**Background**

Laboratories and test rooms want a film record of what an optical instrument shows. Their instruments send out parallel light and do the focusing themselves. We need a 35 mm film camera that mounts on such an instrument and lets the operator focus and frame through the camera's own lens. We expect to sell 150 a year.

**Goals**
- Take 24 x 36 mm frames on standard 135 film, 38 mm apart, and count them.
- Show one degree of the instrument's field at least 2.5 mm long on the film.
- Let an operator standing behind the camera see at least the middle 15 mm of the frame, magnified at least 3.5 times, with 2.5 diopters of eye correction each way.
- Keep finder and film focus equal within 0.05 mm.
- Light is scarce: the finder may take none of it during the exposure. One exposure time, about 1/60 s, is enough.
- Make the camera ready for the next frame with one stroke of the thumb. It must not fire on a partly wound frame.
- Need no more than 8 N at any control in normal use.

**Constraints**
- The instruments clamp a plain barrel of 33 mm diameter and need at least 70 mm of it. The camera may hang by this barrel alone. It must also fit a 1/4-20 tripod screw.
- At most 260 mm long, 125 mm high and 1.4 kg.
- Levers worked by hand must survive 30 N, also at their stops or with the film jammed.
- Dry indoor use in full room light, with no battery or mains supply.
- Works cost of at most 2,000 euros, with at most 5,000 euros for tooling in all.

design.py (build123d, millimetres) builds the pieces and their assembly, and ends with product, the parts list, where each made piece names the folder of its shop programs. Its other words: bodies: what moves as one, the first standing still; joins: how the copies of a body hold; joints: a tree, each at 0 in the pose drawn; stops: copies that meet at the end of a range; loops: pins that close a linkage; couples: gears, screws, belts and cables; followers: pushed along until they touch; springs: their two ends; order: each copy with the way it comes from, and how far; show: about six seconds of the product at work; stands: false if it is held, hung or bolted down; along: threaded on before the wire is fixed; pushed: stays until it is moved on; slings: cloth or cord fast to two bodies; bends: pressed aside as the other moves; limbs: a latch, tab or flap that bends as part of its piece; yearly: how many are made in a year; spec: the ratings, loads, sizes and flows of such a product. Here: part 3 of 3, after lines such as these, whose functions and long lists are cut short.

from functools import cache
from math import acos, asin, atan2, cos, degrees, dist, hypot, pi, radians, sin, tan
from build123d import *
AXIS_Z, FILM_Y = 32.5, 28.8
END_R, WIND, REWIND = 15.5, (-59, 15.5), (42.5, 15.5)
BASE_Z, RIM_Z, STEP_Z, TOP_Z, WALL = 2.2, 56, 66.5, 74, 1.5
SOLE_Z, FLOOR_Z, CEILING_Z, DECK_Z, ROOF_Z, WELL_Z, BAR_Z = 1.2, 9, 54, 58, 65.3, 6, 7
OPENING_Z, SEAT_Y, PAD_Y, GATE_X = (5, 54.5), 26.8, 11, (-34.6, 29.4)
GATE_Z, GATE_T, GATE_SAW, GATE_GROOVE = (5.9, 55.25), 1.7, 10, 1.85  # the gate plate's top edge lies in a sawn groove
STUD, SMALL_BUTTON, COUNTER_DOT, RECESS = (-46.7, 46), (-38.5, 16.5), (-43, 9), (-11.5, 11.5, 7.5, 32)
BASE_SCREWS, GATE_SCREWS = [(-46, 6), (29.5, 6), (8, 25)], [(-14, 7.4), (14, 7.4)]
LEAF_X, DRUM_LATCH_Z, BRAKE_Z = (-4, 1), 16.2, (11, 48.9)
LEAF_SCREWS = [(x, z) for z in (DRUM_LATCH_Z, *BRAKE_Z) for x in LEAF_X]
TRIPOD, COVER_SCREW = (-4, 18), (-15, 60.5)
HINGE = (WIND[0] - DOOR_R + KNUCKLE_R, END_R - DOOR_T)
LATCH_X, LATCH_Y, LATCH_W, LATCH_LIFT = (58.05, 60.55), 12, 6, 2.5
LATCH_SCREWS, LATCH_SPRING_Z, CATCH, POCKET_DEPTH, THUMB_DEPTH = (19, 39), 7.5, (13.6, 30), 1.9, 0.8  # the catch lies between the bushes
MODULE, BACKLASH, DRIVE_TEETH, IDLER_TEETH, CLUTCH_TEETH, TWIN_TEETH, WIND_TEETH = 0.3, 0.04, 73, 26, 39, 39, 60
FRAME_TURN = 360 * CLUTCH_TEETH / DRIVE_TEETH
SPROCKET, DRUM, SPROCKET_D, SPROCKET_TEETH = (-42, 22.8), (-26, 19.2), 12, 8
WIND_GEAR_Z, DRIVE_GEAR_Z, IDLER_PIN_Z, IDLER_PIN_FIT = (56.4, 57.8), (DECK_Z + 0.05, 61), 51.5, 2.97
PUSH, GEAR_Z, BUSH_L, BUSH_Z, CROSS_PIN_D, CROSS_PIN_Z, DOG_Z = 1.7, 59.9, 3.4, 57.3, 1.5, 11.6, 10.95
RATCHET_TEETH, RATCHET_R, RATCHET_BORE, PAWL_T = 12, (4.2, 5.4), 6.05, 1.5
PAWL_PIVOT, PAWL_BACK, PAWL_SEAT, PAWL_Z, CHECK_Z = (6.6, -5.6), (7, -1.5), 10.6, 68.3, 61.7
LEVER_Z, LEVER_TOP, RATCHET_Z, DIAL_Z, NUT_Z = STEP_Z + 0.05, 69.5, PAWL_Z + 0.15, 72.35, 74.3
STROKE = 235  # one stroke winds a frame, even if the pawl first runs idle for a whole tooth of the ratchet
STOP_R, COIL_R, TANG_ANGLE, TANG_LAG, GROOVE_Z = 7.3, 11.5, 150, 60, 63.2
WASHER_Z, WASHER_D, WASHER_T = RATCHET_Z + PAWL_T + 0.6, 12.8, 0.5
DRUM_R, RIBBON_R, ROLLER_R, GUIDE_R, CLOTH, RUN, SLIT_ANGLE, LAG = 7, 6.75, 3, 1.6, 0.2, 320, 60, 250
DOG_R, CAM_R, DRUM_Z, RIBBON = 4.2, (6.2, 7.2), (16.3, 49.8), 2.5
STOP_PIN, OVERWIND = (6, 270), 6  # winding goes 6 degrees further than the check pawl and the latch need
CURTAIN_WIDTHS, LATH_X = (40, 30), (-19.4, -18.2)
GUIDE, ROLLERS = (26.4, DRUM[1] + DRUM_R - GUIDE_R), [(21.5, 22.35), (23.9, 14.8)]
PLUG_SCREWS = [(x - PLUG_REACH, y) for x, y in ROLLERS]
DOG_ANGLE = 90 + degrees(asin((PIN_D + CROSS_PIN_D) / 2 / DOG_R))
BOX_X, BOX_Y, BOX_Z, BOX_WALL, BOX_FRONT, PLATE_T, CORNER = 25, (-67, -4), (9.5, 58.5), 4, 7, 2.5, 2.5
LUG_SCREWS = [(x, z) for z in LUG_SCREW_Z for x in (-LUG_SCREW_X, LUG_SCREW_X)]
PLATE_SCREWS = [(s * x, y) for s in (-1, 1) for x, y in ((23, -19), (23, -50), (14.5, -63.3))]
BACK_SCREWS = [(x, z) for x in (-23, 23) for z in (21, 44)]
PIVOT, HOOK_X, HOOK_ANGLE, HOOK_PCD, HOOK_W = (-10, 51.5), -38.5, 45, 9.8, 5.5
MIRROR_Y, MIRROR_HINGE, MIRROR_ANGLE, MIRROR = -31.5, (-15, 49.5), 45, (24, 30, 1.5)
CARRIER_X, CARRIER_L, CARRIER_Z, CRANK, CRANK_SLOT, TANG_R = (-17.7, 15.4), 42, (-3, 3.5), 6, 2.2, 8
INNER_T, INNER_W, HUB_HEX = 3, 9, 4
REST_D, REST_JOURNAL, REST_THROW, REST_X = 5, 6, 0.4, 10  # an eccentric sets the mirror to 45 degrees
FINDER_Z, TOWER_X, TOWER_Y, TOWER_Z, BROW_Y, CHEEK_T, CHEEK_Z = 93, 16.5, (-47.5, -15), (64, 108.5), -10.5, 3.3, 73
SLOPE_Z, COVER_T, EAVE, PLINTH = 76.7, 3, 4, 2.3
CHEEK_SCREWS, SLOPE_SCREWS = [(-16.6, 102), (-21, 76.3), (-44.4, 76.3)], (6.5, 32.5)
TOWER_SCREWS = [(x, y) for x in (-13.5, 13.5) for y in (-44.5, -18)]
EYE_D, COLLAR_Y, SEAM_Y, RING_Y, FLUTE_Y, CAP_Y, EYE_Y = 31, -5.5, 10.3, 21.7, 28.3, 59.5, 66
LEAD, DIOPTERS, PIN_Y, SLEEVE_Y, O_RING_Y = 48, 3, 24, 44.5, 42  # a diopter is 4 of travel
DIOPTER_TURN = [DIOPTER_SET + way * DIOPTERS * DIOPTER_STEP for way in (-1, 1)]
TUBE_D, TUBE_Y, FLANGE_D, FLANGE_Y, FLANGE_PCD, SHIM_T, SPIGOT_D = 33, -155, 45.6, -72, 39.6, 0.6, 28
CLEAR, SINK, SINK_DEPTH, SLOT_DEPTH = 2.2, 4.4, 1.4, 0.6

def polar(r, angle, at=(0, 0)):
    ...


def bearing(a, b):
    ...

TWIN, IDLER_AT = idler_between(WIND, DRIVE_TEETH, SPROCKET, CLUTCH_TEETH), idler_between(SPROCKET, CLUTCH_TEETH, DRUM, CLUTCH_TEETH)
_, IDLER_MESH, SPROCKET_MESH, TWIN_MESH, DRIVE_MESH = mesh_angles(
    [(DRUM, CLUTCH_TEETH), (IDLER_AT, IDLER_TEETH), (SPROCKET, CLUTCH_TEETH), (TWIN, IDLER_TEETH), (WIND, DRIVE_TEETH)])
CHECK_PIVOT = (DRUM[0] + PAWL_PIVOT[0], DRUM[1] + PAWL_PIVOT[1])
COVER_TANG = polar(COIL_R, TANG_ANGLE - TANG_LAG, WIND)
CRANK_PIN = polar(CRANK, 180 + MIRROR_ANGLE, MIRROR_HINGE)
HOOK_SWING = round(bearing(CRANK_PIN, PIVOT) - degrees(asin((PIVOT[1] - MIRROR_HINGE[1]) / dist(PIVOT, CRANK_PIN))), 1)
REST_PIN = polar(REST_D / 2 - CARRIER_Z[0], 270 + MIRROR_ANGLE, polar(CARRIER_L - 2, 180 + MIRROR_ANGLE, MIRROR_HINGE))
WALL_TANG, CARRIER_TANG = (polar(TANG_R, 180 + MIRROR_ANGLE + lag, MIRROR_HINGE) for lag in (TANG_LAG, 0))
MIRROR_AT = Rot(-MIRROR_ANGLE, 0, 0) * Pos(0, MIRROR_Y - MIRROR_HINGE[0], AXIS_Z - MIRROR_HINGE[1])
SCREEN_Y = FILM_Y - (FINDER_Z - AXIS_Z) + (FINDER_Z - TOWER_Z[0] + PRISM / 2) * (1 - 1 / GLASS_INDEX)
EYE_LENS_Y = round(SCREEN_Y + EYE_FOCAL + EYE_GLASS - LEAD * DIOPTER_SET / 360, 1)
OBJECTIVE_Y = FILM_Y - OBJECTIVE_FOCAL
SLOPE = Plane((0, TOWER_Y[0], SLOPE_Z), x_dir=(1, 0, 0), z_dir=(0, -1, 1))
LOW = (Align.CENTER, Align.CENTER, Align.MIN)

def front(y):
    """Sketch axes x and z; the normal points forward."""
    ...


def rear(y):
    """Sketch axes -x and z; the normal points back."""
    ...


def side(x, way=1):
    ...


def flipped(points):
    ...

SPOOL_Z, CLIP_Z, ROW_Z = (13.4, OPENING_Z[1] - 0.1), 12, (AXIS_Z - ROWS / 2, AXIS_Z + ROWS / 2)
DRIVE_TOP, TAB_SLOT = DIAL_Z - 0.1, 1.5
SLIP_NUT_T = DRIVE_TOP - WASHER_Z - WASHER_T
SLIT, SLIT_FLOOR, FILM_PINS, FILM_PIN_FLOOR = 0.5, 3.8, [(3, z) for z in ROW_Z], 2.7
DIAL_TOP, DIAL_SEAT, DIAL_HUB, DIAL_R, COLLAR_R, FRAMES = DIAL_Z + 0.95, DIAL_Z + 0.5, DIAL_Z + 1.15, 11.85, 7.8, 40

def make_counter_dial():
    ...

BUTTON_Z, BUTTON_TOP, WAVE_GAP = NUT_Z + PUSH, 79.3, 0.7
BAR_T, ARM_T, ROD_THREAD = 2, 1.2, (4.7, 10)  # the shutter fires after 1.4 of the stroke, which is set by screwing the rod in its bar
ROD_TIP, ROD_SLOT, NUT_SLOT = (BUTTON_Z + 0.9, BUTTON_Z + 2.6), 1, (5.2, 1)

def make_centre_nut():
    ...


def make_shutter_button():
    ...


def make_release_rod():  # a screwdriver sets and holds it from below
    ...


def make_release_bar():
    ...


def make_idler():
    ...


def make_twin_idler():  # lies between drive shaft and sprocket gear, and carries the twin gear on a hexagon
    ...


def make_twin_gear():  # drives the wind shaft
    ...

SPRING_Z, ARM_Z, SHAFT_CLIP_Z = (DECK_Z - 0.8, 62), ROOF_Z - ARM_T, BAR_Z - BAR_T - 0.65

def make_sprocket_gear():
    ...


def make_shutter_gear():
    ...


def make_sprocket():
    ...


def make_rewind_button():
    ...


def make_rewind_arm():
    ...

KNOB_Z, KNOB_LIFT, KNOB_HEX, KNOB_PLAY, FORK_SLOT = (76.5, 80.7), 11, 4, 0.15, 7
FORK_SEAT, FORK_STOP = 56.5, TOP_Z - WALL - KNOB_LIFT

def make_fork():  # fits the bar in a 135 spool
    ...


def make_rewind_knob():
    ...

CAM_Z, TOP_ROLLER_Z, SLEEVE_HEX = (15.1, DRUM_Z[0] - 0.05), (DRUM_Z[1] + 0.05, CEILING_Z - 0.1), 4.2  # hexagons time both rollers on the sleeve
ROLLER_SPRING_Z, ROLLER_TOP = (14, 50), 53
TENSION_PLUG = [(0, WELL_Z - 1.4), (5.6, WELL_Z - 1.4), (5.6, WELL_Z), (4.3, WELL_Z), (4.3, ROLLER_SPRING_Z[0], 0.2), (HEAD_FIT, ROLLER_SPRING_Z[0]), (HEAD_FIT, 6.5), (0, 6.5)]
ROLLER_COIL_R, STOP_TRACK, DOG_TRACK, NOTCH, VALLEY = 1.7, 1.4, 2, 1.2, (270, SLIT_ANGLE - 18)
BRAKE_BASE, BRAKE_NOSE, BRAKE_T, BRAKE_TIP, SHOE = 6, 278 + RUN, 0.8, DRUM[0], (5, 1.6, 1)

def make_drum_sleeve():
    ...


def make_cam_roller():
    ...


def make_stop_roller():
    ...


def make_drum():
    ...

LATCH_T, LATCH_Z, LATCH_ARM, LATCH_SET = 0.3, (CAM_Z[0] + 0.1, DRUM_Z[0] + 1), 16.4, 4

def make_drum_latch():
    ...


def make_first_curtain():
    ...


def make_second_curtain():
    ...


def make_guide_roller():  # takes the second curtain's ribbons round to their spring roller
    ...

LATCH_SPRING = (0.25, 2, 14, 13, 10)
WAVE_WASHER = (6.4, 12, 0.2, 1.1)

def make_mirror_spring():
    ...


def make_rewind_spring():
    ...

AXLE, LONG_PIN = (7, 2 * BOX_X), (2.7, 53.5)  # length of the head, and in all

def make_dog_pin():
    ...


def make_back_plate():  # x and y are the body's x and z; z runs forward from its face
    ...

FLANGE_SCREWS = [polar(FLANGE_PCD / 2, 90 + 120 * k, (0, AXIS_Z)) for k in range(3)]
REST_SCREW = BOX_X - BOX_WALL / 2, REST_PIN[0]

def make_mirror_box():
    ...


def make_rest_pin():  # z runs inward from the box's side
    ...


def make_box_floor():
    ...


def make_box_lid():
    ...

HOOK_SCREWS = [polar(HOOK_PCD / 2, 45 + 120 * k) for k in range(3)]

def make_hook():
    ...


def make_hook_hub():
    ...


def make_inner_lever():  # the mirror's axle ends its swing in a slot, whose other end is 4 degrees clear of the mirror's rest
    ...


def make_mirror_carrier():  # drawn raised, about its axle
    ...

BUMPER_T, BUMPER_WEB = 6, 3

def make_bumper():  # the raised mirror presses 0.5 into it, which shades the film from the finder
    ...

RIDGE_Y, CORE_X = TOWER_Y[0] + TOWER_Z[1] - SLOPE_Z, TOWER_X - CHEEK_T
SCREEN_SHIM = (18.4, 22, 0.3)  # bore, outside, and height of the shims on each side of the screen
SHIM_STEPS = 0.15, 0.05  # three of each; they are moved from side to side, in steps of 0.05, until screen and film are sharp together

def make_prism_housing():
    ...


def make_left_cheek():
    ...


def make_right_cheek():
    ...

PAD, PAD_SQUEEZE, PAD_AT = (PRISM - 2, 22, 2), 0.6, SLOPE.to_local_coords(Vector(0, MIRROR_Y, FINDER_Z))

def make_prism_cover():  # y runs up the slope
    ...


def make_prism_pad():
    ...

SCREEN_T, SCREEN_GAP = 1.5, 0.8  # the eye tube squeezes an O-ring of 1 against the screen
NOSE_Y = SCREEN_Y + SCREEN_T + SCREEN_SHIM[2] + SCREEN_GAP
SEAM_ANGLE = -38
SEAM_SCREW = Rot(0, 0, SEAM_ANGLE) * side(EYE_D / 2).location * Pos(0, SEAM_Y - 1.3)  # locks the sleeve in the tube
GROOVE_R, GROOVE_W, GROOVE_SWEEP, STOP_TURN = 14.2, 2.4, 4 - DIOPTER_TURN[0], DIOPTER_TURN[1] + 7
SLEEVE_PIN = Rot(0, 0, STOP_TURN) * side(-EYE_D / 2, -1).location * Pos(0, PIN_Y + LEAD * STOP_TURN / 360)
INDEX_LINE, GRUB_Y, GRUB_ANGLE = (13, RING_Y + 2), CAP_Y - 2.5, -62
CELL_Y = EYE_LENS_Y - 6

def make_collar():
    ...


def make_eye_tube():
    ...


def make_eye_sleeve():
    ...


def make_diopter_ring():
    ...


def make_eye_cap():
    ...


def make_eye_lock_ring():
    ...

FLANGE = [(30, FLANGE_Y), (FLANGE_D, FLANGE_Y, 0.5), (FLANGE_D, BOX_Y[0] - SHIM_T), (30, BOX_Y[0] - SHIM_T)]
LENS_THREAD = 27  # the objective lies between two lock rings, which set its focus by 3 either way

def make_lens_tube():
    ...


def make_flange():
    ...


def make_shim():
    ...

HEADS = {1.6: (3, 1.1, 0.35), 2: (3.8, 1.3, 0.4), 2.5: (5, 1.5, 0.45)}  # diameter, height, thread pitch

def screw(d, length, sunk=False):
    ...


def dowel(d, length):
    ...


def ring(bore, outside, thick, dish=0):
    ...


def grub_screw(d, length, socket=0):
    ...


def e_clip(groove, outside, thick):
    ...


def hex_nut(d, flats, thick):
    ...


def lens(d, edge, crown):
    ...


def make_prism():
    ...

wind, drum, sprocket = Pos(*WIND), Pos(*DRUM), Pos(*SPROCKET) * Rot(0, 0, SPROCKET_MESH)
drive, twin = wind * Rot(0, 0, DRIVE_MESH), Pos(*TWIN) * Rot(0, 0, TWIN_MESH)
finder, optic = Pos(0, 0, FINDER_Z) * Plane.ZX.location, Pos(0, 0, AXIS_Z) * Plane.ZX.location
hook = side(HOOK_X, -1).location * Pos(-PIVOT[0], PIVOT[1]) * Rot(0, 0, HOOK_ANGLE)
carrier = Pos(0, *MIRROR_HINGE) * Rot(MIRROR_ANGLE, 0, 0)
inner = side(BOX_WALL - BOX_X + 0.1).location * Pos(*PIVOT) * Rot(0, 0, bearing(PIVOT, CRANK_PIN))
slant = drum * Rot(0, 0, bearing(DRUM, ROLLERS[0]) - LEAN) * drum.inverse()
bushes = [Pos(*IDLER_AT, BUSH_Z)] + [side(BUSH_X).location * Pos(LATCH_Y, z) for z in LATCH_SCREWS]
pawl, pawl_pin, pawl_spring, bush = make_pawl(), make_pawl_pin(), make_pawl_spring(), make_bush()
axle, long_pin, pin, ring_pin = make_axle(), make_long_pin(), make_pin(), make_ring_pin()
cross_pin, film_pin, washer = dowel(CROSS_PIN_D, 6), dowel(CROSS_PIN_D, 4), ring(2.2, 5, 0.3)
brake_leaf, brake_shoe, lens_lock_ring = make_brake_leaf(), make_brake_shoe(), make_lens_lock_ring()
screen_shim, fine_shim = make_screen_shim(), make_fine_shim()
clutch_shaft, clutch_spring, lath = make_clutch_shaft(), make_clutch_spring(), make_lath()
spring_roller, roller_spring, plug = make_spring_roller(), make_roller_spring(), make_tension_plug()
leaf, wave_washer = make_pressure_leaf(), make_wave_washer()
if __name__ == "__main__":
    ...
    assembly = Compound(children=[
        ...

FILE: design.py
        *[Pos(*WIND, z - (WAVE_WASHER[3] - WAVE_GAP) / 2) * wave_washer for z in (SPOOL_Z[0] - WAVE_GAP, DIAL_HUB)],  # Wave washer
        wind * make_counter_dial(),  # Counter dial
        wind * make_centre_nut(),  # Centre nut
        wind * make_shutter_button(),  # Shutter button
        wind * make_release_rod(),  # Release rod
        Pos(*WIND, BAR_Z - BAR_T) * Rot(0, 0, bearing(WIND, DRUM)) * make_release_bar(),  # Release bar
        twin * make_twin_idler(),  # Twin idler
        twin * make_twin_gear(),  # Twin gear
        Pos(*IDLER_AT) * Rot(0, 0, IDLER_MESH) * make_idler(),  # Idler
        *[at * bush for at in bushes],  # Bush
        *[at * clutch_shaft for at in (sprocket, drum)],  # Clutch shaft
        *[at * Pos(0, 0, SPRING_Z[0]) * clutch_spring for at in (sprocket, drum)],  # Clutch spring
        sprocket * make_sprocket_gear(),  # Sprocket gear
        drum * make_shutter_gear(),  # Shutter gear
        sprocket * make_sprocket(),  # Sprocket
        Pos(*SMALL_BUTTON) * make_rewind_button(),  # Rewind button
        Pos(*SMALL_BUTTON, ARM_Z) * Rot(0, 0, bearing(SMALL_BUTTON, SPROCKET)) * make_rewind_arm(),  # Rewind arm
        Pos(*REWIND) * make_fork(),  # Fork
        Pos(*REWIND, FORK_SEAT) * make_rewind_spring(),  # Rewind spring
        Pos(*REWIND) * make_rewind_knob(),  # Rewind knob

        drum * make_drum_sleeve(),  # Drum sleeve
        drum * make_cam_roller(),  # Cam roller
        drum * make_stop_roller(),  # Stop roller
        drum * make_drum(),  # Drum
        Location() * make_drum_latch(),  # Drum latch
        *[Pos(0, 0, z) * brake_leaf for z in BRAKE_Z],  # Brake leaf

        *[rear(PAD_Y + BRAKE_T).location * Pos(-BRAKE_TIP - 0.2 - SHOE[0] / 2, z) * brake_shoe for z in BRAKE_Z],  # Brake shoe
        slant * make_first_curtain(),  # First curtain

        Location() * make_second_curtain(),  # Second curtain
        slant * front(DRUM[1] + RIBBON_R).location * Pos(LATH_X[0] + 1, AXIS_Z) * lath,  # Lath
        rear(DRUM[1] + DRUM_R + CLOTH).location * Pos(1 - LATH_X[1], AXIS_Z) * lath,  # Lath
        *[Pos(*at) * spring_roller for at in ROLLERS],  # Spring roller
        *[Pos(*at, ROLLER_SPRING_Z[0] + 0.2) * roller_spring for at in ROLLERS],  # Roller spring
        *[Pos(*at) * plug for at in ROLLERS],  # Tension plug
        Pos(*GUIDE) * make_guide_roller(),  # Guide roller
        front(0).location * make_back_plate(),  # Back plate
        Location() * make_mirror_box(),  # Mirror box
        Pos(0, 0, BOX_Z[0] - PLATE_T) * make_box_floor(),  # Box floor
        Pos(0, 0, BOX_Z[1]) * make_box_lid(),  # Box lid
        hook * make_hook(),  # Hook
        hook * make_hook_hub(),  # Hook hub
        inner * make_inner_lever(),  # Inner lever
        carrier * make_mirror_carrier(),  # Mirror carrier
        side(BOX_X, -1).location * Pos(-REST_PIN[0], REST_PIN[1]) * Rot(0, 0, 180 - MIRROR_ANGLE) * make_rest_pin(),  # Rest pin
        carrier * side(BOX_X - BOX_WALL - 0.2, -1).location * make_mirror_spring(),  # Mirror spring
        Pos(0, 0, BOX_Z[1] - BUMPER_T) * make_bumper(),  # Bumper
        Location() * make_prism_housing(),  # Prism housing
        Location() * make_left_cheek(),  # Left cheek
        Location() * make_right_cheek(),  # Right cheek
        SLOPE.location * make_prism_cover(),  # Prism cover
        SLOPE.location * Pos(0, PAD_AT.Y, PAD_AT.Z - PAD_SQUEEZE) * make_prism_pad(),  # Prism pad
        finder * make_collar(),  # Collar
        finder * make_eye_tube(),  # Eye tube
        finder * make_eye_sleeve(),  # Eye sleeve
        finder * make_diopter_ring(),  # Diopter ring
        finder * make_eye_cap(),  # Eye cap
        finder * make_eye_lock_ring(),  # Eye lock ring
        optic * make_lens_tube(),  # Lens tube
        optic * make_flange(),  # Flange
        *[optic * Pos(0, 0, y) * lens_lock_ring for y in (0, 7)],  # Lens lock ring
        optic * Pos(0, 0, BOX_Y[0] - SHIM_T) * make_shim(),  # Shim
        *[finder * Pos(0, 0, SCREEN_Y + y) * screen_shim for y in (-SCREEN_SHIM[2], -SHIM_STEPS[0], SCREEN_T + SHIM_STEPS[0])],  # Screen shim
        *[finder * Pos(0, 0, SCREEN_Y + SCREEN_T + k * SHIM_STEPS[1]) * fine_shim for k in range(3)],  # Fine shim
        optic * Pos(0, 0, OBJECTIVE_Y) * lens(26, 4, 0.5),  # Objective
        finder * Pos(0, 0, EYE_LENS_Y) * lens(20, 3, 0.7),  # Eye lens
        finder * Pos(0, 0, SCREEN_Y) * Cylinder(11, SCREEN_T, align=LOW),  # Screen
        finder * Pos(0, 0, NOSE_Y - SCREEN_GAP / 2) * Solid.make_torus(10.5, 0.5),  # Screen ring
        Pos(0, MIRROR_Y, TOWER_Z[0]) * make_prism(),  # Prism
        carrier * Pos(MIRROR_AT.position - Vector(0, 0, MIRROR[2])) * Box(*MIRROR, align=LOW),  # Mirror
        finder * Pos(0, 0, O_RING_Y) * Solid.make_torus(14.8, 0.8),  # Friction ring
        Pos(*WIND, RATCHET_Z + PAWL_T - 0.125) * ring(6.2, 12.5, 0.5, 0.35),  # Disc spring
        Pos(*WIND, DIAL_Z) * ring(3.7, 8, DIAL_SEAT - DIAL_Z),  # Dial washer
        Pos(*WIND, CLIP_Z) * e_clip(5, 11, 0.7),  # Spool clip
        Pos(*DRUM, SHAFT_CLIP_Z + 0.03) * e_clip(2.3, 6, 0.6),  # Shaft clip
        Pos(*WIND, BAR_Z) * hex_nut(3, 5.5, 1.5),  # Rod nut
        *[Pos(*at, 7) * axle for at in ROLLERS],  # Axle
        side(BOX_X, -1).location * Pos(-MIRROR_HINGE[0], MIRROR_HINGE[1]) * axle,  # Axle
        Pos(*HINGE, OPENING_Z[0] - LONG_PIN[0]) * long_pin,  # Long pin
        Pos(*GUIDE, DECK_Z) * Rot(180, 0, 0) * long_pin,  # Long pin
        wind * Pos(-STOP_R, 0, LEVER_TOP - 5) * pin,  # Pin
        Pos(*polar(*STOP_PIN, DRUM), TOP_ROLLER_Z[1] - STOP_TRACK + 0.2) * pin,  # Pin
        inner * Pos(dist(PIVOT, CRANK_PIN), 0) * pin,  # Pin
        Pos(*polar(DOG_R, DOG_ANGLE, DRUM), DOG_Z) * make_dog_pin(),  # Dog pin
        finder * side(-GROOVE_R - 0.2, -1).location * Pos(0, PIN_Y) * ring_pin,  # Ring pin
        finder * SLEEVE_PIN * Pos(0, 0, -3.1) * ring_pin,  # Ring pin
        Pos(*TWIN, IDLER_PIN_Z) * dowel(3, 10),  # Idler pin
        *[at * rear(y).location * Pos(0, CROSS_PIN_Z) * cross_pin for at, y in ((sprocket, -3), (drum, -1.2))],  # Cross pin
        *[wind * rear(FILM_PIN_FLOOR).location * Pos(*at) * film_pin for at in flipped(FILM_PINS)],  # Film pin
        bushes[0] * Pos(0, 0, BUSH_L) * screw(2, 6),  # Idler screw
        *[at * Pos(0, 0, BUSH_L) * washer for at in bushes[1:]],  # Washer
        *[at * Pos(0, 0, BUSH_L + 0.3) * screw(2, 6) for at in bushes[1:]],  # Latch screw
        *[Pos(*at, BOX_Z[1] + PLATE_T - SINK_DEPTH) * screw(2, 5) for at in PLATE_SCREWS],  # Lid screw
        *[Pos(*at, BOX_Z[0] - PLATE_T + SINK_DEPTH) * Rot(180, 0, 0) * screw(2, 5) for at in PLATE_SCREWS],  # Floor screw
        *[Pos(*at, BOX_Z[1] + SINK_DEPTH + 0.1) * Rot(180, 0, 0) * screw(2, 8) for at in TOWER_SCREWS],  # Tower screw
        *[rear(-1.5).location * Pos(*at) * screw(2, 6) for at in BACK_SCREWS],  # Back screw
        *[front(BOX_Y[1]).location * Pos(*at) * screw(2, 10) for at in LUG_SCREWS],  # Lug screw
        *[front(FLANGE_Y + SINK_DEPTH + 0.4).location * Pos(*at) * screw(2, 6) for at in FLANGE_SCREWS],  # Flange screw
        *[side(way * (TOWER_X - SINK_DEPTH + 0.1), way).location * Pos(way * y, z) * screw(2, 4) for way in (-1, 1) for y, z in CHEEK_SCREWS],  # Cheek screw
        *[SLOPE.location * Pos(way * (CORE_X + CHEEK_T / 2), s, COVER_T - SINK_DEPTH + 0.1) * screw(2, 4) for way in (-1, 1) for s in SLOPE_SCREWS],  # Slope screw
        *[Pos(*at, 0.1) * Rot(180, 0, 0) * screw(2, 5, True) for at in BASE_SCREWS],  # Base screw
        rear(2 * END_R).location * Pos(*flipped([COVER_SCREW])[0]) * screw(2, 5),  # Cover screw
        *[Pos(*at, TENSION_PLUG[0][1]) * Rot(180, 0, 0) * screw(2, 4) for at in PLUG_SCREWS],  # Plug screw
        *[rear(SEAT_Y + GATE_T).location * Pos(*at) * screw(1.6, 4) for at in GATE_SCREWS],  # Gate screw
        *[rear(PAD_Y + (BRAKE_T if z in BRAKE_Z else LATCH_T)).location * Pos(-x, z) * screw(1.6, 3) for x, z in LEAF_SCREWS],  # Leaf screw
        *[hook * Pos(*at, 0.95) * screw(1.6, 3, True) for at in HOOK_SCREWS],  # Hook screw
        inner * front(-HUB_HEX / 2 - 1.99).location * Pos(0, INNER_T / 2) * grub_screw(1.6, 2, 0.7),  # Lever screw
        Pos(*REWIND, KNOB_Z[1] - 1.6) * screw(2.5, 4),  # Knob screw
        finder * side(15).location * Pos(0, (BROW_Y + COLLAR_Y) / 2) * grub_screw(2, 3),  # Collar screw
        finder * SEAM_SCREW * grub_screw(1.6, 2, 0.7),  # Seam screw
        Pos(*REST_SCREW, REST_PIN[1] - REST_JOURNAL / 2 - 3.99) * Rot(180, 0, 0) * grub_screw(2, 4, 0.9),  # Rest screw
        finder * Rot(0, 0, GRUB_ANGLE) * side(18).location * Pos(0, GRUB_Y) * grub_screw(2, 2, 0.9),  # Ring screw
    ])

ALUMINIUM, BRASS, STAINLESS = "aluminium 6061-T6", "brass C360", "stainless steel 303"
BLACK, ANODISED, SATIN = "black paint", "black anodised", "satin chrome"
MADE = {
    (ALUMINIUM, BLACK): "Body, Back plate, Mirror box, Box floor, Box lid, Prism housing, Left cheek, Right cheek, Prism cover, "
                        "Collar, Eye tube, Eye sleeve, Diopter ring, Eye cap, Lens tube, Flange",
    (ALUMINIUM, ANODISED): "Gate plate, Spool, Drum, Guide roller, Eye lock ring, Lens lock ring, Cassette seat",
    ("aluminium 7075-T6", ANODISED): "Mirror carrier, Spring roller",
    (BRASS, BLACK): "Hook hub",
    (BRASS, SATIN): "Top cover, Bottom plate, Wind lever, Counter dial, Rewind knob, Door latch",
    (BRASS, "chrome"): "Stud, Bezel, Centre nut, Shutter button, Rewind button",
    (BRASS, "brass"): "Tripod bush, Twin gear, Cam roller, Tension plug, Sprocket, Drum sleeve",
    (STAINLESS, "stainless steel"): "Wind shaft, Bush, Clutch shaft, Fork, Pawl pin",
    ("alloy steel 42CrMo4", "blackened steel"): "Drive shaft, Twin idler, Idler, Sprocket gear, Shutter gear, Stop roller, Rest pin, Release rod",
    ("structural steel S355", "blackened steel"): "Release bar",
    ("steel DC01", "blackened steel"): "Pressure plate",
    ("stainless steel 304", "stainless steel"): "Inner lever, Pawl, Slip nut",
    ("stainless steel 420", "stainless steel"): "Axle, Long pin, Dog pin, Pin, Ring pin",
    ("structural steel S355", BLACK): "Door",
    ("tool steel O1", "nickel"): "Hook",
    ("stainless spring steel 301", "stainless steel"): "Pressure leaf, Lath, Wave washer, Brake leaf, Slip washer",
    ("phosphor bronze", "bronze"): "Drum latch, Ratchet",
    ("brass C260", "brass"): "Shim, Screen shim, Fine shim, Rewind arm",
    ("spring steel", "steel"): "Latch spring, Lever spring, Pawl spring, Clutch spring, Roller spring, Mirror spring, Rewind spring",
    ("rubber", "black rubber"): "Left covering, Right covering, Back covering",
    ("fabric", "black fabric"): "First curtain, Second curtain",
    ("foam", "black foam"): "Bumper, Prism pad, Door seal",
    ("leather", "brown leather"): "Brake shoe",
}
pieces = {name: {"folder": name.lower().replace(" ", "_"), "material": material, "finish": finish} for (material, finish), names in MADE.items() for name in names.split(", ")}


def thread(male, d, pitch, z0, z1, at=(0, 0)):
    return {"male": male, "d": d, "pitch": pitch, "from": [*at, z0], "to": [*at, z1]}


def slotted(kind, d, length):
    return {"bought": f"slotted {kind} M{d}x{length}", "material": "steel", "finish": "blackened steel", "threads": [thread(True, d, HEADS[d][2], 0, -length)]}


pieces |= {name + " screw": slotted("cheese head screw ISO1207", *size) for name, size in {
    "Lid": (2, 5), "Floor": (2, 5), "Tower": (2, 8), "Back": (2, 6), "Lug": (2, 10), "Flange": (2, 6), "Cheek": (2, 4), "Slope": (2, 4), "Cover": (2, 5),
    "Plug": (2, 4), "Idler": (2, 6), "Latch": (2, 6), "Gate": (1.6, 4), "Leaf": (1.6, 3)}.items()}
pieces |= {
    "Hook screw": slotted("countersunk screw ISO2009", 1.6, 3) | {"finish": "nickel"},
    "Base screw": slotted("countersunk screw ISO2009", 2, 5) | {"finish": "nickel"},
    "Knob screw": slotted("pan head screw ISO1580", 2.5, 4) | {"finish": "nickel"},
    "Collar screw": slotted("set screw ISO4766", 2, 3), "Ring screw": {"bought": "ISO4026 M2x2", "finish": "blackened steel"}, "Lever screw": {"bought": "ISO4026 M1.6x2"},
    "Seam screw": {"bought": "ISO4026 M1.6x2", "finish": "blackened steel"}, "Rest screw": {"bought": "ISO4026 M2x4"},
    "Objective": {"bought": "achromat lens 26 mm, f 160", "material": "glass", "finish": "clear"},
    "Eye lens": {"bought": "achromat lens 20 mm, f 63", "material": "glass", "finish": "clear"},
    "Screen": {"bought": "ground glass screen 22 x 1.5", "material": "glass", "finish": "clear"},
    "Prism": {"bought": "crown glass prism, ground to order 20 x 20 x 39, silvered at 45 degrees", "material": "glass", "finish": "clear"},
    "Mirror": {"bought": "front-surface mirror 24 x 30 x 1.5", "material": "glass", "finish": "chrome"},
    "Disc spring": {"bought": "disc spring DIN2093 B 12.5 x 6.2 x 0.5", "material": "spring steel", "finish": "steel", "flexible": True},
    "Friction ring": {"bought": "ORING 28x1.6"}, "Screen ring": {"bought": "ORING 20x1"}, "Spool clip": {"bought": "DIN6799 5"}, "Shaft clip": {"bought": "DIN6799 2.3"},
    "Rod nut": {"bought": "ISO4035 M3"}, "Washer": {"bought": "ISO7089 M2"}, "Idler pin": {"bought": "ISO2338 3x10"},
    "Dial washer": {"bought": "plain washer M3.5, 3.7 x 8 x 0.5", "material": "steel", "finish": "zinc steel"},
    "Cross pin": {"bought": "coiled spring pin ISO8750 1.5x6", "material": "spring steel", "finish": "steel"},
    "Film pin": {"bought": "coiled spring pin ISO8750 1.5x4", "material": "spring steel", "finish": "steel"},
}

# Threads between made pieces, and the screws of idler, latches, hook and knob, are set with thread lock
for name, threads in {
    "Body": [thread(False, 10, 1, SOLE_Z, FLOOR_Z, TRIPOD)],
    "Tripod bush": [thread(True, 10, 1, 2.8, 12), thread(False, 6.35, 1.27, 0, 7)], "Release bar": [thread(False, 3, 0.5, 0, BAR_T)],
    "Wind shaft": [thread(True, 3.5, 0.35, DIAL_Z + 0.9, NUT_Z)], "Centre nut": [thread(False, 3.5, 0.35, DIAL_SEAT, NUT_Z)],
    "Drive shaft": [thread(True, 6, 0.5, WASHER_Z, DRIVE_TOP)], "Slip nut": [thread(False, 6, 0.5, 0, SLIP_NUT_T)],
    "Release rod": [thread(True, 3, 0.5, *ROD_THREAD), thread(True, 1.6, 0.35, *ROD_TIP)], "Shutter button": [thread(False, 1.6, 0.35, BUTTON_Z, BUTTON_TOP)],
    "Prism housing": [thread(False, 24, 0.75, 0, 0) | {"from": [0, BROW_Y, FINDER_Z], "to": [0, -16.3, FINDER_Z]}],
    "Eye tube": [thread(True, 24, 0.75, -15.5, BROW_Y), thread(False, 28, 0.75, 4.5, SEAM_Y)], "Eye sleeve": [thread(True, 28, 0.75, 5, SEAM_Y - 2.4)],
    "Diopter ring": [thread(False, 32, 0.5, CAP_Y - 4.5, CAP_Y)], "Eye cap": [thread(True, 32, 0.5, CAP_Y - 4.3, CAP_Y - 0.9), thread(False, 21, 0.5, CELL_Y, EYE_LENS_Y - 1.3)],
    "Eye lock ring": [thread(True, 21, 0.5, CELL_Y + 1, EYE_LENS_Y - 1.5)], "Flange": [thread(False, 30, 0.75, FLANGE_Y, FLANGE[2][1])],
    "Lens tube": [thread(False, LENS_THREAD, 0.5, TUBE_Y + 17, OBJECTIVE_Y + 8), thread(True, 30, 0.75, FLANGE_Y + 1.2, FLANGE_Y + 4.3)],
    "Lens lock ring": [thread(True, LENS_THREAD, 0.5, OBJECTIVE_Y - 5, OBJECTIVE_Y - 2)],
}.items():
    pieces[name]["threads"] = threads
# Wave washers, disc spring, O-rings and foam are drawn free, into what they press on
pieces["Pressure leaf"]["flexible"] = pieces["Wave washer"]["flexible"] = True

UP, DOWN, BACK, FORE, RIGHT, LEFT = [0, 0, 1], [0, 0, -1], [0, 1, 0], [0, -1, 0], [1, 0, 0], [-1, 0, 0]
SLOPE_OUT = list(SLOPE.z_dir)


def copies(name, count=1, first=1):
    return [f"{name}-{k}" for k in range(first, first + count)]


def named(names):
    return [name if name[-1].isdigit() or name[0] == "@" else name + "-1" for name in names.split(", ")]


def put(names, way=None, travel=90, **more):
    return {"put": named(names) if isinstance(names, str) else names} | ({"from": way, "travel": travel} if way else {}) | more


def joint(name, kind, on, at, axis, span=None, **more):
    return {"name": name, "type": kind, "on": on, "moves": name, "at": list(at), "axis": axis} | ({"range": span} if span else {}) | more


def spring(copy, a, start, b, end):
    return {"copy": copy, "from": [a, list(start)], "to": [b, list(end)]}


def rollers(first, second):
    return {"first roller": round(first * RIBBON_R / ROLLER_R), "second roller": round(second * DRUM_R / ROLLER_R), "guide roller": round(second * DRUM_R / GUIDE_R)}


def curtains(first, second):
    return {"first curtain": first, "second curtain": first - second} | rollers(first, second)


def pawl_spring_ends(centre, z):
    return [(centre[0] + x, centre[1] + PAWL_BACK[1], z + 1.05) for x in (PAWL_SEAT, PAWL_BACK[0])]


product = {
    "name": "35 mm instrument camera with reflex housing, angle finder and lens tube", "yearly": 150, "pieces": pieces,
    "stands": False,  # it is used in the hand, on a tripod or hung by its tube
    "bodies": {"frame": ["Body-1"]} | {body: named(names) for body, names in {
        "door": "Door, Door seal, Pressure plate, Pressure leaf, Back covering", "latch": "Door latch",
        "lever": "Wind lever, Bezel, Pawl pin-1, Pin-1", "drive pawl": "Pawl-1", "check pawl": "Pawl-2", "ratchet": "Ratchet",
        "drive": "Drive shaft, Disc spring, Slip washer, Slip nut", "wind": "Wind shaft, Dial washer, Centre nut, Wave washer-1, Wave washer-2, Spool clip",
        "spool": "Spool, Film pin-1, Film pin-2", "counter": "Counter dial", "guide roller": "Guide roller",
        "first idler": "Twin idler, Twin gear", "second idler": "Idler", "sprocket": "Sprocket", "sprocket clutch": "Clutch shaft-1, Sprocket gear, Cross pin-1",
        "rewind release": "Rewind button, Rewind arm", "release": "Shutter button, Release rod, Release bar, Rod nut",
        "shutter shaft": "Clutch shaft-2, Shutter gear, Cross pin-2, Shaft clip", "first curtain": "Drum sleeve, Cam roller, Stop roller, Dog pin", "second curtain": "Drum",
        "first roller": "Spring roller-1", "second roller": "Spring roller-2", "rewind": "Fork, Rewind knob, Knob screw",
        "hook": "Hook, Hook hub, Hook screw-1, Hook screw-2, Hook screw-3, Inner lever, Lever screw, Pin-3", "mirror": "Mirror carrier, Mirror",
        "diopter": "Diopter ring, Eye cap, Eye lock ring, Eye lens, Ring pin, Ring screw"}.items()},
    "joins": [[*named(pair), how] for how, pairs in {
        "press": ["Stud, Body", "Long pin-1, Body", "Long pin-2, Body", "Pawl pin-2, Body", "Pin-2, Body", "Idler pin, Body", "Axle-1, Tension plug-1", "Axle-2, Tension plug-2",
                  "Axle-3, Mirror box", "Bezel, Wind lever", "Pawl pin-1, Wind lever", "Pin-1, Wind lever", "Twin gear, Twin idler", "Sprocket gear, Clutch shaft-1",
                  "Shutter gear, Clutch shaft-2", "Cross pin-1, Clutch shaft-1", "Cross pin-2, Clutch shaft-2", "Film pin-1, Spool", "Film pin-2, Spool",
                  "Rewind button, Rewind arm", "Cam roller, Drum sleeve", "Stop roller, Drum sleeve", "Dog pin, Cam roller", "Pin-3, Inner lever",
                  "Ring pin-1, Diopter ring", "Ring pin-2, Eye sleeve"],
        "glue": ["Left covering, Body", "Right covering, Body", "Back covering, Door", "Door seal, Door", "Cassette seat, Bottom plate",
                 "Brake shoe-1, Brake leaf-1", "Brake shoe-2, Brake leaf-2", "Mirror, Mirror carrier", "Bumper, Box lid", "Prism pad, Prism cover",
                 "Lath-1, First curtain", "First curtain, Cam roller", "First curtain, Stop roller", "First curtain, Spring roller-1",
                 "Lath-2, Second curtain", "Second curtain, Drum", "Second curtain, Spring roller-2"],
        # Spot welds in the leaf's middle and at one foot; the other foot slides on the plate
        "weld": ["Pressure leaf, Door", "Pressure leaf, Pressure plate"]}.items() for pair in pairs],
    "joints": [
        joint("hook", "hinge", "frame", (0, *PIVOT), LEFT, [0, HOOK_SWING], holds_by="hand"),
        joint("mirror", "hinge", "frame", (0, *MIRROR_HINGE), LEFT, [0, MIRROR_ANGLE]),
        joint("diopter", "screw", "frame", (0, PIN_Y, FINDER_Z), BACK, DIOPTER_TURN, pitch=LEAD, holds_by=named("Friction ring, Diopter ring")),
        joint("release", "slide", "frame", (*WIND, BUTTON_Z), DOWN, [0, PUSH]),
        # Winding takes both curtains 6 degrees past 0, to the stop pin; they settle back on the check pawl and the latch
        joint("first curtain", "hinge", "frame", (*DRUM, AXIS_Z), DOWN, [-OVERWIND, RUN], after={"release": PUSH}),
        # The drum turns on the first curtain's sleeve, and lags behind it by the slit
        joint("second curtain", "hinge", "first curtain", (*DRUM, AXIS_Z), UP, [0, LAG], after={"release": PUSH, "first curtain": RUN}),
        # Each spring roller turns with its curtain, about 730 degrees, and not all round
        joint("first roller", "hinge", "frame", (*ROLLERS[0], AXIS_Z), DOWN),
        joint("second roller", "hinge", "frame", (*ROLLERS[1], AXIS_Z), DOWN),
        joint("guide roller", "hinge", "frame", (*GUIDE, AXIS_Z), DOWN),
        joint("lever", "hinge", "frame", (*WIND, LEVER_Z), UP, [0, STROKE]),
        joint("drive pawl", "hinge", "lever", (WIND[0] + PAWL_PIVOT[0], WIND[1] + PAWL_PIVOT[1], PAWL_Z), DOWN, [0, 14]),
        joint("check pawl", "hinge", "frame", (*CHECK_PIVOT, CHECK_Z), DOWN, [0, 14]),
        # The lever's pawl turns the drive shaft one way only, a frame at a stroke, and the cross pin takes the curtains back by the dog pin
        joint("drive", "hinge", "frame", (*WIND, DECK_Z), UP, [0, FRAME_TURN], after={"first curtain": RUN}),
        joint("wind", "hinge", "frame", (*WIND, DECK_Z), UP),
        joint("ratchet", "hinge", "drive", (*WIND, RATCHET_Z), UP, holds_by=named("Disc spring, Ratchet")),
        joint("spool", "hinge", "wind", (*WIND, AXIS_Z), UP, holds_by=named("Wave washer-1, Spool")),
        joint("counter", "hinge", "wind", (*WIND, DIAL_Z), UP, holds_by=named("Wave washer-2, Counter dial")),
        joint("first idler", "hinge", "frame", (*TWIN, GEAR_Z), UP),
        joint("second idler", "hinge", "frame", (*IDLER_AT, GEAR_Z), UP),
        joint("sprocket", "hinge", "frame", (*SPROCKET, GEAR_Z), UP),
        joint("sprocket clutch", "slide", "sprocket", (*SPROCKET, GEAR_Z), DOWN, [0, PUSH]),
        joint("rewind release", "slide", "frame", (*SMALL_BUTTON, TOP_Z), DOWN, [0, PUSH]),
        joint("shutter shaft", "hinge", "release", (*DRUM, GEAR_Z), UP),
        joint("rewind", "turn-slide", "frame", (*REWIND, TOP_Z), UP, [0, KNOB_LIFT]),
        joint("latch", "slide", "frame", (LATCH_X[0], LATCH_Y, AXIS_Z), UP, [0, LATCH_LIFT]),
        joint("door", "hinge", "frame", (*HINGE, AXIS_Z), UP, [0, 128], after={"latch": LATCH_LIFT}, holds_by="hand")],
    "limbs": [{"name": "drum latch", "of": "Drum latch-1", "box": [[-30, 10, 14], [-8, 14, 19]], "at": [-8, PAD_Y, DRUM_Z[0]], "axis": UP, "range": [0, 3.5]},
              *({"name": f"brake {k}", "of": f"Brake leaf-{k}", "box": [[-30, 10, -3], [-8, 14, 3]], "at": [-8, PAD_Y, 0], "axis": UP, "range": [0, 3], "with": [f"Brake shoe-{k}"]}
                for k in (1, 2))],
    "loops": [{"between": ["mirror", "hook"], "at": [CARRIER_X[0], *CRANK_PIN], "axis": RIGHT, "type": "slot", "along": [0, *polar(1, MIRROR_ANGLE)]}],
    "couples": [
        {"follows": "first idler", "drive": "drive", "ratio": -DRIVE_TEETH / IDLER_TEETH, "between": named("Twin idler, Drive shaft")},
        {"follows": "wind", "drive": "first idler", "ratio": -TWIN_TEETH / WIND_TEETH, "between": named("Wind shaft, Twin gear")},
        {"follows": "sprocket", "drive": "first idler", "ratio": -IDLER_TEETH / CLUTCH_TEETH, "between": named("Sprocket gear, Twin idler")},
        {"follows": "second idler", "drive": "sprocket", "ratio": -CLUTCH_TEETH / IDLER_TEETH, "between": named("Idler, Sprocket gear")},
        {"follows": "shutter shaft", "drive": "second idler", "ratio": -IDLER_TEETH / CLUTCH_TEETH, "between": named("Shutter gear, Idler")}],
    "slings": [["First curtain-1", "first curtain", "first roller"], ["Second curtain-1", "second curtain", "second roller"]],
    "bends": [["Bumper-1", "Mirror carrier-1"]],
    "followers": [
        {"joint": "drive pawl", "between": named("Pawl-1, Ratchet"), "toward": -1}, {"joint": "check pawl", "between": named("Pawl-2, Shutter gear"), "toward": -1},
        {"joint": "drum latch", "between": ["drum latch", "Cam roller-1", "Drum-1"], "toward": -1},
        {"joint": "brake 1", "between": named("Brake shoe-1, Cam roller"), "toward": -1}, {"joint": "brake 2", "between": named("Brake shoe-2, Drum"), "toward": -1},
        {"joint": "first curtain", "between": named("Dog pin, Cross pin-2"), "pushed": True},
        {"joint": "sprocket clutch", "between": named("Sprocket gear, Rewind arm"), "toward": -1}],
    "stops": [{"joint": name, "at": at, "between": named(pair)} for name, at, pair in (
        ("hook", HOOK_SWING, "Inner lever, Axle-3"), ("mirror", 0, "Mirror carrier, Rest pin"),
        ("lever", 0, "Pin-1, Top cover"), ("lever", STROKE, "Pin-1, Top cover"), ("first curtain", -OVERWIND, "Stop roller, Pin-2"), ("first curtain", RUN, "Stop roller, Pin-2"),
        ("release", 0, "Release bar, Body"), ("release", PUSH, "Shutter button, Wind shaft"),
        ("diopter", DIOPTER_TURN[0], "Ring pin, Eye sleeve"), ("diopter", DIOPTER_TURN[1], "Ring pin-1, Ring pin-2"))],
    "springs": [
        spring("Latch spring-1", "latch", (LATCH_X[0] + 0.8, LATCH_Y, LATCH_SPRING_Z), "frame", (LATCH_X[0] + 0.8, LATCH_Y, LATCH_SPRING_Z + LATCH_SPRING[-1])),
        spring("Lever spring-1", "frame", (*COVER_TANG, GROOVE_Z - 0.9), "lever", (*polar(COIL_R, TANG_ANGLE, WIND), LEVER_Z + 0.9)),
        spring("Rewind spring-1", "rewind", (*REWIND, FORK_SEAT), "frame", (*REWIND, TOP_Z - WALL)),
        spring("Mirror spring-1", "frame", (BOX_X - 2.2, *WALL_TANG), "mirror", (CARRIER_X[1] - 1.8, *CARRIER_TANG)),
        *(spring(f"Pawl spring-{k}", on, pawl_spring_ends(centre, z)[0], pawl, pawl_spring_ends(centre, z)[1])
          for k, on, pawl, centre, z in ((1, "lever", "drive pawl", WIND, PAWL_Z), (2, "frame", "check pawl", DRUM, CHECK_Z))),
        *(spring(f"Clutch spring-{k}", "frame", (*at, SPRING_Z[0]), body, (*at, SPRING_Z[1])) for k, body, at in ((1, "sprocket clutch", SPROCKET), (2, "shutter shaft", DRUM))),
        *(spring(f"Roller spring-{k}", "frame", (x + ROLLER_COIL_R, y, ROLLER_SPRING_Z[0] - 1.8), body, (x + ROLLER_COIL_R, y, ROLLER_SPRING_Z[1] + 1.8))
          for k, body, (x, y) in zip((1, 2), ("first roller", "second roller"), ROLLERS))],
    "order": [
        put("Body"), put("Stud", FORE), put("Drum latch", BACK),
        *({"group": f"brake {k}", "steps": [put(f"Brake leaf-{k}"), put(f"Brake shoe-{k}", BACK)]} for k in (1, 2)),
        put("@brake 1", BACK), put("@brake 2", BACK), put(copies("Leaf screw", 6), BACK), put("Tripod bush", DOWN),
        {"group": "drum", "steps": [put("Drum sleeve"), put("Cam roller", DOWN), put("Dog pin", UP), put("Drum", UP), put("Stop roller", UP)]},
        put("@drum", BACK), put("Pin-2", UP),
        *(step for k in (1, 2) for step in (
            {"group": f"roller {k}", "steps": [put(f"Spring roller-{k}"), put(f"Roller spring-{k}", DOWN)]},
            {"group": f"plug {k}", "steps": [put(f"Tension plug-{k}"), put(f"Axle-{k}", UP)]})),
        put("@roller 2", path=[[-6, 0, 0], [0, 40, 0]]), put("@plug 2", DOWN), put("@roller 1", BACK), put("@plug 1", DOWN),
        put("Guide roller", BACK), put("Long pin-2", UP),
        # The laths are glued on at the bench, and each plug is turned to tension its curtain before its screw is tightened
        put("First curtain", in_place="wound"), put("Lath-1", path=[[0, -0.5, 0], [10, 0, 0], [0, -6, 0]]), put("Second curtain", in_place="wound"), put("Lath-2", BACK),
        put(copies("Plug screw", 2), DOWN),
        {"group": "spool", "steps": [put("Spool"), put(copies("Film pin", 2), BACK)]},
        put("Sprocket", BACK), put("@spool", BACK), put("Wind shaft", UP), put("Wave washer-1", DOWN), put("Spool clip", BACK), put("Idler pin", UP),
        {"group": "twin", "steps": [put("Twin idler"), put("Twin gear", DOWN)]}, put("@twin", UP), put("Drive shaft", UP), put(copies("Clutch spring", 2), UP),
        {"group": "sprocket clutch", "steps": [put("Clutch shaft-1"), put("Sprocket gear", UP)]}, put("@sprocket clutch", UP),
        {"group": "shutter clutch", "steps": [put("Clutch shaft-2"), put("Shutter gear", UP)]}, put("@shutter clutch", UP),
        put("Cross pin-1", [*polar(1, 90 + SPROCKET_MESH), 0]), put("Cross pin-2", BACK),
        *(put(name, UP) for name in ("Bush", "Idler", "Idler screw", "Pawl-2", "Pawl pin-2", "Pawl spring-2")),
        # The rod is screwed into its bar, and the nut is tightened through the open back once the stroke is set
        put("Release rod", DOWN), put("Rod nut", DOWN), put("Release bar", DOWN), put("Shaft clip", path=[[0, 3, 0], [0, 0, -20]]), put("Fork", UP), put("Rewind spring", UP),
        put("Gate plate", path=[[0, 0, -0.8], [0, 30, 0]]), put(copies("Gate screw", 2), BACK),
        {"group": "top", "steps": [put("Top cover"), put("Rewind button", UP), put("Rewind arm", DOWN)]}, put("@top", UP), put("Cover screw", BACK), put("Lever spring", UP),
        {"group": "lever", "steps": [put("Wind lever"), put("Pin-1, Bezel, Pawl-1", UP), put("Pawl pin-1", UP), put("Pawl spring-1", UP)]}, put("@lever", UP),
        *(put(name, UP) for name in ("Ratchet", "Disc spring", "Slip washer", "Slip nut", "Dial washer", "Counter dial", "Wave washer-2", "Centre nut", "Shutter button",
                                     "Rewind knob", "Knob screw")),
        {"group": "door", "steps": [put("Door"), put("Pressure leaf", FORE), put("Pressure plate", FORE), put("Door seal", FORE), put("Back covering", BACK)]},
        put("@door", LEFT, 180, turn={"at": [*HINGE, 0], "axis": UP, "angle": 90}), put("Long pin", DOWN),
        {"group": "latch", "steps": [put("Door latch"), put("Latch spring", LEFT)]}, put("@latch", RIGHT),
        put(copies("Bush", 2, 2), RIGHT), put(copies("Washer", 2), RIGHT), put(copies("Latch screw", 2), RIGHT),
        {"group": "base", "steps": [put("Bottom plate"), put("Cassette seat", UP)]}, put("@base", DOWN), put(copies("Base screw", 3), DOWN), put("Left covering, Right covering", FORE),
        {"group": "box", "steps": [
            put("Mirror box"), put("Rest pin", RIGHT), put("Rest screw", DOWN), put("Mirror spring", path=[[-3, 0, 0], [0, 0, 40]]),
            {"group": "mirror", "steps": [put("Mirror carrier"), put("Mirror", SLOPE_OUT)]}, put("@mirror", path=[[-2, 0, 0], [0, 0, 60]]),
            {"group": "crank", "steps": [put("Inner lever"), put("Pin-3", RIGHT)]}, put("@crank", [0, *polar(1, MIRROR_ANGLE)]), put("Hook hub", LEFT),
            put("Lever screw", [0, *polar(1, bearing(PIVOT, CRANK_PIN) - 90)]),
            put("Axle-3", RIGHT), put("Hook", LEFT), put(copies("Hook screw", 3), LEFT), put("Back plate", BACK), put(copies("Back screw", 4), BACK),
            put("Box floor", DOWN), put(copies("Floor screw", 6), DOWN)]},
        put("@box", FORE),
        {"group": "tube", "steps": [put("Lens tube"), put("Lens lock ring-2", FORE), put("Objective", FORE), put("Lens lock ring-1", FORE), put("Flange", BACK), put("Shim", BACK)]},
        put("@tube", FORE), put(copies("Flange screw", 3), FORE),
        {"group": "tower", "steps": [
            put("Box lid"), put("Prism housing", UP), put(copies("Tower screw", 4), DOWN), put("Bumper", DOWN), put("Prism", UP),
            put("Left cheek", LEFT), put(copies("Cheek screw", 3), LEFT), put("Right cheek", RIGHT), put(copies("Cheek screw", 3, 4), RIGHT),
            {"group": "cover", "steps": [put("Prism cover"), put("Prism pad", [-v for v in SLOPE_OUT])]}, put("@cover", SLOPE_OUT), put(copies("Slope screw", 4), SLOPE_OUT)]},
        put("@tower", UP), put(copies("Lid screw", 6), UP), put(copies("Lug screw", 4), FORE),
        *(put(name, BACK) for name in ("Screen shim-1", "Screen shim-2", "Screen", "Fine shim-1", "Fine shim-2", "Fine shim-3", "Screen shim-3",
                                       "Screen ring", "Collar", "Eye tube")), put("Collar screw", UP),
        {"group": "eyepiece", "steps": [put("Eye sleeve"), put("Ring pin-2", [-sin(radians(STOP_TURN)), 0, -cos(radians(STOP_TURN))]),
                                        put("Friction ring", BACK), put("Diopter ring", BACK), put("Ring pin", DOWN)]}, put("@eyepiece", BACK),
        put("Seam screw", [sin(radians(SEAM_ANGLE)), 0, cos(radians(SEAM_ANGLE))]),
        {"group": "cap", "steps": [put("Eye cap"), put("Eye lens", FORE), put("Eye lock ring", FORE)]}, put("@cap", BACK),
        put("Ring screw", [sin(radians(GRUB_ANGLE)), 0, cos(radians(GRUB_ANGLE))])],

    "show": [
        {"move": {"diopter": 60}, "seconds": 0.7}, {"move": {"hook": HOOK_SWING}, "seconds": 0.6}, {"move": {"release": PUSH}, "seconds": 0.3},
        {"move": curtains(SLIT_ANGLE, 0), "seconds": 0.1}, {"move": curtains(RUN, RUN - SLIT_ANGLE), "seconds": 0.3}, {"move": curtains(RUN, RUN), "seconds": 0.1},
        {"move": {"release": 0, "hook": 0}, "seconds": 0.5},
        {"move": {"lever": FRAME_TURN, "drive": FRAME_TURN} | rollers(0, 0), "seconds": 1.5}, {"move": {"lever": STROKE, "ratchet": STROKE - FRAME_TURN}, "seconds": 0.3},
        {"move": {"lever": 0, "diopter": 0}, "seconds": 0.8}],

    "spec": {"grams": 1200, "mates": [["Tripod bush-1", "1/4-20"]], "work": [{"drive": "hook", "by": "finger", "out": "mirror", "travel": MIRROR_ANGLE}],
             "loads": [{"joint": name, "newtons": 30} for name in ("lever", "hook")]},
}
